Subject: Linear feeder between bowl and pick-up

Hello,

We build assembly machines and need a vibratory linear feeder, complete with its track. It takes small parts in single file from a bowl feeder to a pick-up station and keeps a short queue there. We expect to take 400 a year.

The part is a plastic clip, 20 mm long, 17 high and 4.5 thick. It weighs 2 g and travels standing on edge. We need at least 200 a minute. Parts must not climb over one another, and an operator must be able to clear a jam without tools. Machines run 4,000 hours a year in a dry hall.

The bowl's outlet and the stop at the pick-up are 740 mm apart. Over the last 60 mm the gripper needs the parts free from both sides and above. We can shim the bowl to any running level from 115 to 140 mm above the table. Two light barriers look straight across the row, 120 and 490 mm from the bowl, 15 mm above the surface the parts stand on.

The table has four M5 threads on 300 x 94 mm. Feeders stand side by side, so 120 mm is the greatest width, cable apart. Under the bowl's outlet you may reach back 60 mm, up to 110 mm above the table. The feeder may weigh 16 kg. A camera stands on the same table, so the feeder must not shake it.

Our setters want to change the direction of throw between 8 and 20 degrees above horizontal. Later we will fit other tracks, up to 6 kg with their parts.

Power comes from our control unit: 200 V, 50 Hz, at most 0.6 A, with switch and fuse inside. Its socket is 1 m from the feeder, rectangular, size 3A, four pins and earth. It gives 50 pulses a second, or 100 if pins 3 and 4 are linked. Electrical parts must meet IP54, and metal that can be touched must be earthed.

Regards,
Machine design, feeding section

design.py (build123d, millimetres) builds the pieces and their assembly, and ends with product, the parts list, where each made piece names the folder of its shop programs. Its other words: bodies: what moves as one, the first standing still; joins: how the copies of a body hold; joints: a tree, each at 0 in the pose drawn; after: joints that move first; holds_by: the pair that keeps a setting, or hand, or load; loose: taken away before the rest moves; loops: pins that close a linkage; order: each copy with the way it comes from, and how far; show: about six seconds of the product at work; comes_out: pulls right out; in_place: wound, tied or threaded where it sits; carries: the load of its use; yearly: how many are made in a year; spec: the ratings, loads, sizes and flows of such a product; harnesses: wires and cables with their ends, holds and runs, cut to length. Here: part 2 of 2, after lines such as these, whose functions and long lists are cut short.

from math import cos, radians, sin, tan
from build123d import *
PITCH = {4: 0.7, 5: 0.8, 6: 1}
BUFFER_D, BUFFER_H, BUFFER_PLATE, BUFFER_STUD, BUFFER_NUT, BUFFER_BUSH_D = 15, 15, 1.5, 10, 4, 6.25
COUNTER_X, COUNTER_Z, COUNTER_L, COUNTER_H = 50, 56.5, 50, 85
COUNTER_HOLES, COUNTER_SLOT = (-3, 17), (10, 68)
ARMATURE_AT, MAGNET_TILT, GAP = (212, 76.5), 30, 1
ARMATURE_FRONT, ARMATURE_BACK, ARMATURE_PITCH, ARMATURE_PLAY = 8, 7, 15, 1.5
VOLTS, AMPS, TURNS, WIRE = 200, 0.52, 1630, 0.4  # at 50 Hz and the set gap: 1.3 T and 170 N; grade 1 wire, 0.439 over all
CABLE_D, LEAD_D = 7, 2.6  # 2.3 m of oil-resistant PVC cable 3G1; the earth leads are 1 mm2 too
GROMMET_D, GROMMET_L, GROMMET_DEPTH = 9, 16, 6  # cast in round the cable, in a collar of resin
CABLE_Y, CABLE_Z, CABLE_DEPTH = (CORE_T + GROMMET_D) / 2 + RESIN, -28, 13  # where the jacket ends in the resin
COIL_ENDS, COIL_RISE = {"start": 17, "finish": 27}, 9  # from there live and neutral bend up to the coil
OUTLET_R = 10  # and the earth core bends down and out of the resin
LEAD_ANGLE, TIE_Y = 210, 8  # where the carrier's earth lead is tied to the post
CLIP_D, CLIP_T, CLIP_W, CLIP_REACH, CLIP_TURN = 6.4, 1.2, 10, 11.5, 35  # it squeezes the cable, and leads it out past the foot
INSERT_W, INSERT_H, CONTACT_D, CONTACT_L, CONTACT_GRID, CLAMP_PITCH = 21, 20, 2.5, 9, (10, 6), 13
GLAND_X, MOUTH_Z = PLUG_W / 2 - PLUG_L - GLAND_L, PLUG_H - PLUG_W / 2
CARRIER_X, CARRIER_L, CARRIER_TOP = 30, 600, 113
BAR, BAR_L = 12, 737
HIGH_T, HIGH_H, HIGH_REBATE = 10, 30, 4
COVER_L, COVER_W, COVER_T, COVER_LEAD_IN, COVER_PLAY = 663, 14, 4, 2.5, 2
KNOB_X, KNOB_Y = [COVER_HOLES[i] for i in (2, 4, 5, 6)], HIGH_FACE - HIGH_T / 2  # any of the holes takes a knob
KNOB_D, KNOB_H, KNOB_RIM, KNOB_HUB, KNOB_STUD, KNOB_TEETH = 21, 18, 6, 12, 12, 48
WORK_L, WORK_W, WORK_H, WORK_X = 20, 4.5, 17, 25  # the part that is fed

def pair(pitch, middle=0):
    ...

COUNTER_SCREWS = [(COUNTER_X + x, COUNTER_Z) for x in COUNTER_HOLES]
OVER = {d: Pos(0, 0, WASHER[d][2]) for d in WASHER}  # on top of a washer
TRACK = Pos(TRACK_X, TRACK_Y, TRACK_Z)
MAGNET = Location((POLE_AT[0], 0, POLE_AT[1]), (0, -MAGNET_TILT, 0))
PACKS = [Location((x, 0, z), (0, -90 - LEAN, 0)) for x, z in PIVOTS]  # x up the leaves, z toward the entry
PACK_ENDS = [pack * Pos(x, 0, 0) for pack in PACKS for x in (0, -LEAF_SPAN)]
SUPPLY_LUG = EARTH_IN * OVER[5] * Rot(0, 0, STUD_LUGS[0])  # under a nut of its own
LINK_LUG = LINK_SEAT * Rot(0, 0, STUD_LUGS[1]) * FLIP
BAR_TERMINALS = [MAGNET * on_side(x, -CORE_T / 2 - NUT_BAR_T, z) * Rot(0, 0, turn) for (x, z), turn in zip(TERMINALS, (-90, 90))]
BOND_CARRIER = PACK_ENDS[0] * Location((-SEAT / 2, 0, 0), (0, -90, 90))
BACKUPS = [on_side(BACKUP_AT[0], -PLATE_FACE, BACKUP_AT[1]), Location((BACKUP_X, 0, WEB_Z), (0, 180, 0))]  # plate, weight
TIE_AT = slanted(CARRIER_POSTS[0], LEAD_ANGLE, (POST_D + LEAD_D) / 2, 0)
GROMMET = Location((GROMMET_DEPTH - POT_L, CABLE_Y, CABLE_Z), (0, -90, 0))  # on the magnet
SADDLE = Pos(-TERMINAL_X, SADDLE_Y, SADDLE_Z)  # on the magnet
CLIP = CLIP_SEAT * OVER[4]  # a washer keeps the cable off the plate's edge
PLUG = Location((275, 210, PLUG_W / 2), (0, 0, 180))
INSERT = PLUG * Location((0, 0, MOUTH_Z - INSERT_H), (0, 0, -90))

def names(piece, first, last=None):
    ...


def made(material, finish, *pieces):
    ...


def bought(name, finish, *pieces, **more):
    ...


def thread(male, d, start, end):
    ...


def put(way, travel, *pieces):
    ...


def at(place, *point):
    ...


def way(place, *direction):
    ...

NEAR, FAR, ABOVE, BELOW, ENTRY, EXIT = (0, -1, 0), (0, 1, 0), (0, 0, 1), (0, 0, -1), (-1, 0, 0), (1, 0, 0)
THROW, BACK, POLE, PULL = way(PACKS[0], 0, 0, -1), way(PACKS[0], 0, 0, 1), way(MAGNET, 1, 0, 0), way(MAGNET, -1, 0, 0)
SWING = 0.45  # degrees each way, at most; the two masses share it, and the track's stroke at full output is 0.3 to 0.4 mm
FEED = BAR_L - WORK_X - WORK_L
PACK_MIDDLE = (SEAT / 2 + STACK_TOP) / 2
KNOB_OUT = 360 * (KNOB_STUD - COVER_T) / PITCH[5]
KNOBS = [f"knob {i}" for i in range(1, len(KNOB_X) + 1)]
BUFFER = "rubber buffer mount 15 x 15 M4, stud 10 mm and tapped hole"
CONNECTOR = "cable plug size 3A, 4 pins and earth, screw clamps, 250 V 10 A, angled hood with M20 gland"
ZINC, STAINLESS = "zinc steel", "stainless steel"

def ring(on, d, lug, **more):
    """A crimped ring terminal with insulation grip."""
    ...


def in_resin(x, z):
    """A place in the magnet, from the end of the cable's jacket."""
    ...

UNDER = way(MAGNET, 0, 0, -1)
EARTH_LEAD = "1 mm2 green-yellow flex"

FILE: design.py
# Last of all the cable is stowed in two loose turns round the entry end and a loop on the table beside the feeder; for use it is
# unwound, and runs free from its clip. The turns stand clear of the track and of the lifted cover
STOWED = [(102, 70, 40), (104, 82, 100), (120, 52, 158), (130, -10, 178), (120, -72, 150), (96, -96, 86), (78, -70, 22),
          (72, -10, 4), (76, 52, 14), (90, 76, 72), (106, 58, 136), (130, 0, 171), (150, -54, 140), (162, -68, 80),
          (168, -48, 20), (170, 0, 4), (180, 60, 5), (210, 100, 5), (270, 110, 5), (350, 110, 5), (430, 110, 5), (510, 110, 5),
          (595, 110, 5), (638, 135, 5), (638, 185, 5), (595, 210, 5), (510, 210, 5), (420, 210, 7)]
EARTH_LOOP = [(208, CABLE_Y, 18), (172, 6, 12), (170, -24, 17)]
# The earth core goes unbroken from the plug to the stud; a bead of silicone cushions it where it leaves the resin.
# Live and neutral are soldered to the coil and sleeved before the resin is poured
SUPPLY = {
    "name": "Supply cable", "after": "Cable grommet-1",
    "ends": {"plug": {"on": "Plug insert-1", "drawn": "Plug-1", "by": "heavy-duty 5", "at": at(PLUG, GLAND_X, 0, 0),
                      "out": way(PLUG, -1, 0, 0), "after": "@plug", "fitted_in_place": True, "amps": 10},
             "strip": {"on": "Potting-1", "by": "strip", "at": in_resin(0, 0), "along": POLE},
             **{end: {"on": "Coil-1", "by": "solder", "at": in_resin(x, COIL_RISE), "out": way(MAGNET, -0.8, 0, -0.6)}
                for end, x in COIL_ENDS.items()},
             "stud": ring("Earth screw-1", 5, SUPPLY_LUG)},
    "holds": {"grommet": {"by": "Cable grommet-1", "at": at(MAGNET * GROMMET, 0, 0, GROMMET_L / 2), "along": PULL},
              "clip": {"by": "Cable clip-1", "at": at(CLIP, CLIP_REACH, 0, CLIP_D / 2 + CLIP_T), "along": way(CLIP, 0, -1, 0),
                       "after": "Cable clip-1"},
              "outlet": {"by": "glue", "on": "Potting-1", "at": in_resin(OUTLET_R, -OUTLET_R), "along": UNDER, "after": "Potting-1"}},
    "runs": [["strip", 15, "grommet", 68, "clip", 2000, *STOWED, "plug"],
             {"via": ["strip", 19.5, "start"], "cover": "brown sleeve"}, {"via": ["strip", 29, "finish"], "cover": "blue sleeve"},
             ["strip", 16, "outlet"], {"via": ["outlet", 105, *EARTH_LOOP, "stud"], "dressed": True}],
    "cables": [{"kind": "3x1 light grey PVC cable", "d": CABLE_D, "from": "plug", "to": "strip",
                "cores": [["L", "1", "1", "brown", AMPS], ["N", "2", "2", "blue", AMPS], ["PE", "PE", "PE", "green-yellow"]]}],
    "wires": [["L", "strip.1", "start.1", "1 mm2 brown", AMPS], ["N", "strip.2", "finish.1", "1 mm2 blue", AMPS],
              ["PE", "strip.PE", "stud.1", "1 mm2 green-yellow"]]}
# Both leads on the stud are long enough to be fitted before the near plate closes the frame
LINK = {
    "name": "Core earth", "after": "Terminal lock washer-1",
    "ends": {"stud": ring("Earth screw-1", 5, LINK_LUG), "bar": ring("Earth bar-1", 4, BAR_TERMINALS[0] * OVER[4])},
    "runs": [["bar", 60, (175, -22, 25), (184, -24, 33), (195, -24, 45), "stud"]],
    "wires": [["PE", "stud.1", "bar.1", EARTH_LEAD]]}
# The leaves insulate, so a lead earths carrier and track. Its bow lies across the stroke, and its loop lets the pack swing
BOND = {
    "name": "Carrier earth", "after": "Carrier lock washer-1",
    "ends": {"bar": ring("Earth bar-1", 4, BAR_TERMINALS[1] * OVER[4], after="Terminal lock washer-2"),
             "seat": ring("Upper seat-1", 4, BOND_CARRIER * OVER[4])},
    "holds": {"magnet": {"by": "Lead clip-1", "at": at(MAGNET * SADDLE, 0, 0, 0), "along": UNDER, "after": "Terminal lock washer-2"},
              "post": {"tie": "Carrier post-1", "at": [TIE_AT[0], TIE_Y, TIE_AT[1]], "along": FAR, "after": "@pack 1"}},
    "runs": [["bar", 10.6, "magnet", 36, "post", 29, "seat"]],
    "wires": [["PE", "bar.1", "seat.1", EARTH_LEAD]]}
# A second lead, on screws of its own, keeps the carrier earthed if that one breaks. It bends across the stroke
BACKUP = {
    "name": "Backup earth", "after": "Backup lock washer-2",
    "ends": {"plate": ring("Side plate-1", 4, BACKUPS[0] * OVER[4]), "weight": ring("Exit weight-1", 4, BACKUPS[1] * OVER[4])},
    "runs": [["plate", 65, "weight"]],
    "wires": [["PE", "plate.1", "weight.1", EARTH_LEAD]]}
# A link between pins 3 and 4 of the plug sets the control unit to 100 Hz
CODING = {
    "name": "Frequency link", "after": "Plug insert-1",
    "ends": {pin: {"on": "Plug insert-1", "by": "ferrule", "at": at(INSERT, CLAMP_PITCH / 2, y, 0), "out": BELOW}
             for pin, y in zip(("pin4", "pin3"), pair(CLAMP_PITCH))},
    "runs": [["pin3", 24, "pin4"]],
    "wires": [["100Hz", "pin3.1", "pin4.1", "0.75 mm2 black"]]}


def flexure(name, on, moves, end, leaf):
    return {"name": name, "type": "hinge", "on": on, "moves": moves, "at": at(end, 0, 0, PACK_MIDDLE), "axis": FAR,
            "range": [-SWING, SWING], "flexes": leaf}


def pack_steps(i):
    return {"group": f"pack {i}", "steps": [
        {"put": names("Leaf spring", 2 * i - 1)},
        put(THROW, 20, names("Upper seat", i), names("Lower seat", i)),
        put(BACK, 20, names("Leaf spacer", 2 * i - 1, 2 * i)),
        put(BACK, 20, names("Leaf spring", 2 * i)),
        put(BACK, 20, names("Clamp plate", 2 * i - 1, 2 * i)),
        put(THROW, 20, names("Leaf nut", 4 * i - 3, 4 * i)),
        put(BACK, 40, names("Leaf bolt", 4 * i - 3, 4 * i)),
        *[put(way(BOND_CARRIER, 0, 0, 1), 15, c) for c in CARRIER_EARTH if i == 1]]}


CARRIER_EARTH = ["Carrier lock washer-1", "Carrier earth screw-1"]
ARMATURE = ["Armature-1", "Nut bar-1", "Washer bar-1", *names("Armature screw", 1, 2), *names("Web washer", 9, 10)]
COUNTERWEIGHT = ["Counterweight-1", "Trim weight-1", "Trim plate-1", "Trim washer-1", "Trim screw-1"] + [
    f"{piece}-{i}" for piece in ("Slot screw", "Slot washer") for i in (3, 4, 7, 8)]
CARRIER = [*CARRIER_EARTH, "Backup lock washer-2", "Backup screw-2",
           "Near profile-1", "Far profile-1", "Exit weight-1", "Track plate-1", "Running bar-1",
           "Low guide-1", "High guide-1", "Low end screw-1", "High end screw-1", "Clamp plate-1", "Clamp plate-3"] + [
    c for piece, count in {"Carrier post": 2, "Upper seat": 2, "Web washer": 8, "Web screw": 8, "Pivot washer": 4, "Pivot screw": 4,
                           "Slot nut": 14, "Track screw": 14, "Bar screw": 6, "Low guide screw": 11,
                           "High guide screw": 11}.items() for c in names(piece, 1, count)] + [
    f"{piece}-{i}" for piece in ("Leaf bolt", "Leaf nut") for i in (1, 2, 5, 6)]

product = {
    "name": "Vibratory linear feeder with track",
    "yearly": 400,
    "pieces": {
        **made("mild steel S235", "blackened steel", "Side plate", "Far side plate", "Middle weight", "Exit weight", "Counterweight",
               "Trim weight", "Trim plate", "Magnet mount", "Nut bar", "Washer bar"),
        **made("steel C45", "blackened steel", "Upper seat", "Lower seat", "Clamp plate"),
        **made("mild steel S235", "nickel", "Foot bar"),
        **made("mild steel S235", ZINC, "Slot nut", "Earth bar"),
        **made("aluminium 6061-T6", "aluminium", "Plate post", "Carrier post"),
        **made("aluminium 6063-T6", "anodised aluminium", "Near profile", "Far profile"),
        **made("stainless steel 304", "#b8b0a2 stainless steel", "Track plate", "Running bar", "Low guide", "High guide", "Cover rail"),
        **made("pultruded GRP", "#c9a65a plastic", "Leaf spring"),
        **made("phenolic laminate", "#7a5230 plastic", "Leaf spacer"),
        **made("electrical steel M400-50A", "#55524e steel", "Magnet core", "Armature"),
        **made("PA6-GF30 V0", "#d8cfa8 plastic", "Coil former"),
        **made("copper winding", "copper", "Coil"),
        **made("cast epoxy", "#30343c plastic", "Potting"),
        **bought("ISO4762 M4x6", ZINC, "Terminal screw"),
        **bought("ISO4762 M4x8", STAINLESS, "Foot screw", "Clip screw", "Carrier earth screw", "Backup screw"),
        **bought("ISO4762 M5x12", ZINC, "Web screw"),
        **bought("ISO4762 M5x16", ZINC, "Plate screw"),
        **bought("ISO4762 M5x20", ZINC, "Earth screw"),
        **bought("ISO4762 M5x60", ZINC, "Armature screw"),
        **bought("ISO4762 M6x12 10.9", ZINC, "Pivot screw"),
        **bought("ISO4762 M6x16 10.9", ZINC, "Slot screw"),
        **bought("ISO4762 M6x30 10.9", ZINC, "Leaf bolt"),
        **bought("ISO4762 M5x50", ZINC, "Magnet screw"),
        **bought("ISO4762 M6x50", ZINC, "Trim screw"),
        **bought("ISO7380 M5x10", STAINLESS, "Track screw"),
        **bought("ISO7380 M4x8", STAINLESS, "Low guide screw"),
        **bought("ISO7380 M4x12", STAINLESS, "High guide screw"),
        **bought("ISO10642 M4x8", STAINLESS, "Bar screw", "Low end screw"),
        **bought("ISO10642 M4x12", STAINLESS, "High end screw"),
        **bought("ISO4035 M5", ZINC, "Earth nut"),
        **bought("ISO4032 M6x1 class 10", ZINC, "Leaf nut"),
        **bought("ISO7089 M4", STAINLESS, "Clip washer"),
        **bought("ISO7089 M5", ZINC, "Plate washer", "Web washer", "Magnet washer"),
        **bought("thick washer DIN 7349 M6, 17 x 3, zinc steel", ZINC, "Pivot washer", material="mild steel", grams=4.6),
        **bought("large or penny washer ISO7093 M6, 18 x 1.6, zinc steel", ZINC, "Slot washer", "Trim washer", material="mild steel", grams=2.8),
        **bought(BUFFER, "blackened steel", "Buffer stud", material="zinc steel", grams=2.9, threads=thread(True, 4, 0, -BUFFER_STUD)),
        **bought(BUFFER, "#3a302a rubber", "Buffer rubber", material="rubber, 55 shore a", grams=2.4, flexible=True),
        **bought(BUFFER, "blackened steel", "Buffer base", material="zinc steel", grams=2.3, threads=thread(False, 4, BUFFER_H, BUFFER_H - BUFFER_NUT)),
        **bought("knurled knob 21 mm with steel stud M5 x 12", "black plastic", "Knob", material="pa6", grams=6,
                 threads=thread(True, 5, 0, -KNOB_STUD)),
        **bought("self-adhesive rating label 54 x 38", "white plastic", "Label", material="polyester", grams=0.5),
        **bought("serrated lock washer DIN 6798 M5", ZINC, "Lock washer", material="spring steel", grams=0.3),
        **bought("serrated lock washer DIN 6798 M4", ZINC, "Carrier lock washer", "Terminal lock washer", "Backup lock washer",
                 material="spring steel", grams=0.2),
        **bought("rubber sleeve grommet 7 x 9 x 16", "black rubber", "Cable grommet", material="rubber CR", grams=0.5),
        **bought("nylon snap-in wire clip 2.4 mm with barbed foot", "white plastic", "Lead clip", material="pa6", grams=0.1),
        **bought("nylon P-clip 6.4 mm, 10 wide, M4", "white plastic", "Cable clip", material="pa6", grams=0.7),
        **bought(CONNECTOR, "grey plastic", "Plug", material="pa6", grams=30),
        **bought(CONNECTOR, "light grey plastic", "Plug insert", material="pc", grams=15),
        **bought("small part that is fed, 20 x 17 x 4.5", "dark grey plastic", "Workpiece", material="pa6", grams=2, prop=True)},
    "bodies": {"frame": [], "entry leaves": names("Leaf spring", 1, 2) + names("Leaf spacer", 1, 2),
               "exit leaves": names("Leaf spring", 3, 4) + names("Leaf spacer", 3, 4), "carrier": CARRIER,
               "armature": ARMATURE, "counterweight": COUNTERWEIGHT, "cover": ["Cover rail-1"], "work": ["Workpiece-1"],
               **{k: names("Knob", i) for i, k in enumerate(KNOBS, 1)}},
    "joins": [["Label-1", "Side plate-1", "glue"],
              ["Coil-1", "Coil former-1", "glue"],  # wound on and soaked with resin
              *[["Potting-1", c, "overmould"] for c in ("Magnet core-1", "Coil former-1", "Coil-1", "Cable grommet-1", "Lead clip-1")]],
    # Each pack also swings through LEAN_RANGE in its slots, and the cover shifts by COVER_PLAY; both stand clamped
    "joints": [
        flexure("stroke", "frame", "entry leaves", PACK_ENDS[1], "Leaf spring-1"),
        flexure("entry top", "entry leaves", "carrier", PACK_ENDS[0], "Leaf spring-2"),
        flexure("exit foot", "frame", "exit leaves", PACK_ENDS[3], "Leaf spring-3"),
        {"name": "gap", "type": "slide", "on": "carrier", "moves": "armature", "at": [ARMATURE_AT[0], 0, ARMATURE_AT[1]], "axis": POLE,
         "range": [-GAP, ARMATURE_PLAY], "holds_by": ["Washer bar-1", "Far profile-1"]},
        {"name": "balance", "type": "slide", "on": "frame", "moves": "counterweight", "at": [COUNTER_X, 0, COUNTER_Z], "axis": EXIT,
         "range": [end - x for end, (x, _) in zip(COUNTER_SLOT, COUNTER_SCREWS)], "holds_by": ["Slot washer-3", "Side plate-1"]},
        *[{"name": k, "type": "screw", "on": "carrier", "moves": k, "at": at(TRACK, x, KNOB_Y, HIGH_H), "axis": ABOVE,
           "pitch": PITCH[5], "range": [0, KNOB_OUT], "comes_out": True} for k, x in zip(KNOBS, KNOB_X)],
        {"name": "cover", "type": "slide", "on": "carrier", "moves": "cover", "at": at(TRACK, KNOB_X[1], KNOB_Y, HIGH_H), "axis": ABOVE,
         "range": [0, KNOB_STUD - COVER_T], "after": dict.fromkeys(KNOBS, KNOB_OUT), "comes_out": True,
         "holds_by": "hand"},  # once the knobs, which clamp it at work, are out
        {"name": "feed", "type": "slide", "on": "carrier", "moves": "work", "at": at(TRACK, WORK_X, 0, BAR), "axis": EXIT,
         "range": [0, FEED], "loose": True}],
    "loops": [{"between": ["exit leaves", "carrier"], "at": at(PACK_ENDS[2], 0, 0, PACK_MIDDLE), "axis": FAR}],
    "harnesses": [SUPPLY, LINK, BOND, BACKUP, CODING],
    "order": [
        {"put": ["Far side plate-1"]},
        put(NEAR, 60, "Middle weight-1", names("Plate post", 1, 2)),
        put(FAR, 20, names("Plate washer", 5, 8)),
        put(FAR, 30, names("Plate screw", 5, 8)),
        {"group": "magnet", "steps": [
            {"put": ["Coil former-1"]}, {"put": ["Coil-1"], "in_place": "wound"},
            put(PULL, 60, "Magnet core-1"), put(PULL, 20, "Cable grommet-1", "Lead clip-1"), {"put": ["Potting-1"], "in_place": "poured"}]},
        *[put(NEAR, 60, c) for c in ("Magnet mount-1", "@magnet", "Earth bar-1")],
        # from outside, so that the magnet can be squared to the gap wires, or taken out downward, with the frame shut
        put(FAR, 20, names("Magnet washer", 1, 2)),
        put(FAR, 60, names("Magnet screw", 1, 2)),
        pack_steps(1), pack_steps(2),
        {"group": "carrier", "steps": [
            {"put": ["Far profile-1"]},
            put(BELOW, 80, "Exit weight-1", "Armature-1", names("Carrier post", 1, 2)),
            put(BELOW, 80, "@pack 1"), put(BELOW, 80, "@pack 2"),
            put(FAR, 30, "Washer bar-1"),
            put(FAR, 30, names("Web washer", 5, 10), names("Pivot washer", 3, 4)),
            put(FAR, 40, names("Web screw", 5, 8), names("Pivot screw", 3, 4)),
            put(NEAR, 40, "Near profile-1"),
            put(NEAR, 30, names("Web washer", 1, 4), names("Pivot washer", 1, 2), "Nut bar-1"),
            put(NEAR, 40, names("Web screw", 1, 4), names("Pivot screw", 1, 2)),
            put(FAR, 80, names("Armature screw", 1, 2))]},
        put(way(PACKS[0], 1, 0, 0), 90, "@carrier"),
        *[put(NEAR, 15, names(f"Terminal {part}", 1, 2)) for part in ("lock washer", "screw")],
        {"group": "near plate", "steps": [
            {"put": ["Side plate-1"]}, put(NEAR, 20, "Plate washer-9", "Label-1"), put(NEAR, 30, "Earth screw-1"),
            *[put(FAR, 15, c) for c in ("Lock washer-1", "Earth nut-1", "Lock washer-2", "Earth nut-2")]]},
        put(NEAR, 40, "@near plate"),
        put(ENTRY, 90, "Counterweight-1"),
        put(NEAR, 20, names("Plate washer", 1, 4), names("Slot washer", 1, 4)),
        put(NEAR, 30, names("Plate screw", 1, 4), names("Slot screw", 1, 4)),
        put(FAR, 20, names("Slot washer", 5, 8)),
        put(FAR, 30, names("Slot screw", 5, 8)),
        *[put(side, 15, f"Backup {part}-{i}") for part in ("lock washer", "screw") for i, side in ((1, NEAR), (2, BELOW))],
        *[put(BELOW, 20, c) for c in ("Clip washer-1", "Cable clip-1", "Clip washer-2", "Clip screw-1")],
        *[put(ENTRY, 70, c) for c in ("Trim weight-1", "Trim plate-1", "Trim washer-1", "Trim screw-1")],
        *[put(BELOW, 30, *[f"Buffer {part}-{i}" for part in ("stud", "rubber", "base")]) for i in range(1, 5)],
        put(BELOW, 20, names("Foot bar", 1, 2)),
        put(BELOW, 20, names("Foot screw", 1, 4)),
        {"group": "track", "steps": [
            {"put": ["Running bar-1"]},
            put(NEAR, 20, "Low guide-1"), put(NEAR, 20, names("Low guide screw", 1, 11), "Low end screw-1"),
            put(FAR, 20, "High guide-1"), put(FAR, 20, names("High guide screw", 1, 11), "High end screw-1"),
            put(BELOW, 20, "Track plate-1"), put(BELOW, 20, names("Bar screw", 1, 6))]},
        put(EXIT, CARRIER_L, names("Slot nut", 1, 14)),
        put(ABOVE, 20, "@track"),
        put(ABOVE, 20, names("Track screw", 1, 14)),
        put(ABOVE, 20, "Cover rail-1"),
        put(ABOVE, 20, names("Knob", 1, 4)),
        {"group": "plug", "steps": [{"put": ["Plug insert-1"]}, put(BELOW, 40, "Plug-1")]},
        put(way(PLUG, 1, 0, 0), 40, "@plug"),
        put(ENTRY, WORK_X + WORK_L, "Workpiece-1")],
    "show": [{"move": {"stroke": SWING * (-1) ** i, "feed": FEED * (i + 1) / 24}, "seconds": 0.2, "steady": True} for i in range(24)] + [
        {"move": {"stroke": 0, **dict.fromkeys(KNOBS, KNOB_OUT)}, "seconds": 1.2}, {"move": {"cover": KNOB_STUD - COVER_T}, "seconds": 0.5}],
    "carries": [{"on": ["Running bar-1"], "newtons": 20}],
    "spec": {"volts": VOLTS, "watts": 25, "ip": 54, "size": [750, None, 168], "grams": 14000,
             "work": [{"drive": "stroke", "by": "motor", "out": "exit foot", "travel": 2 * SWING}],
             # the pull with room for overvoltage and a narrow gap
             "loads": [{"on": "Armature-1", "newtons": 250, "way": PULL}, {"on": "Magnet core-1", "newtons": 250, "way": POLE}],
             "mates": [["Foot bar-1", "holes 94"], ["Foot bar-2", "holes 94"]]},  # four M5 on 300 x 94
}
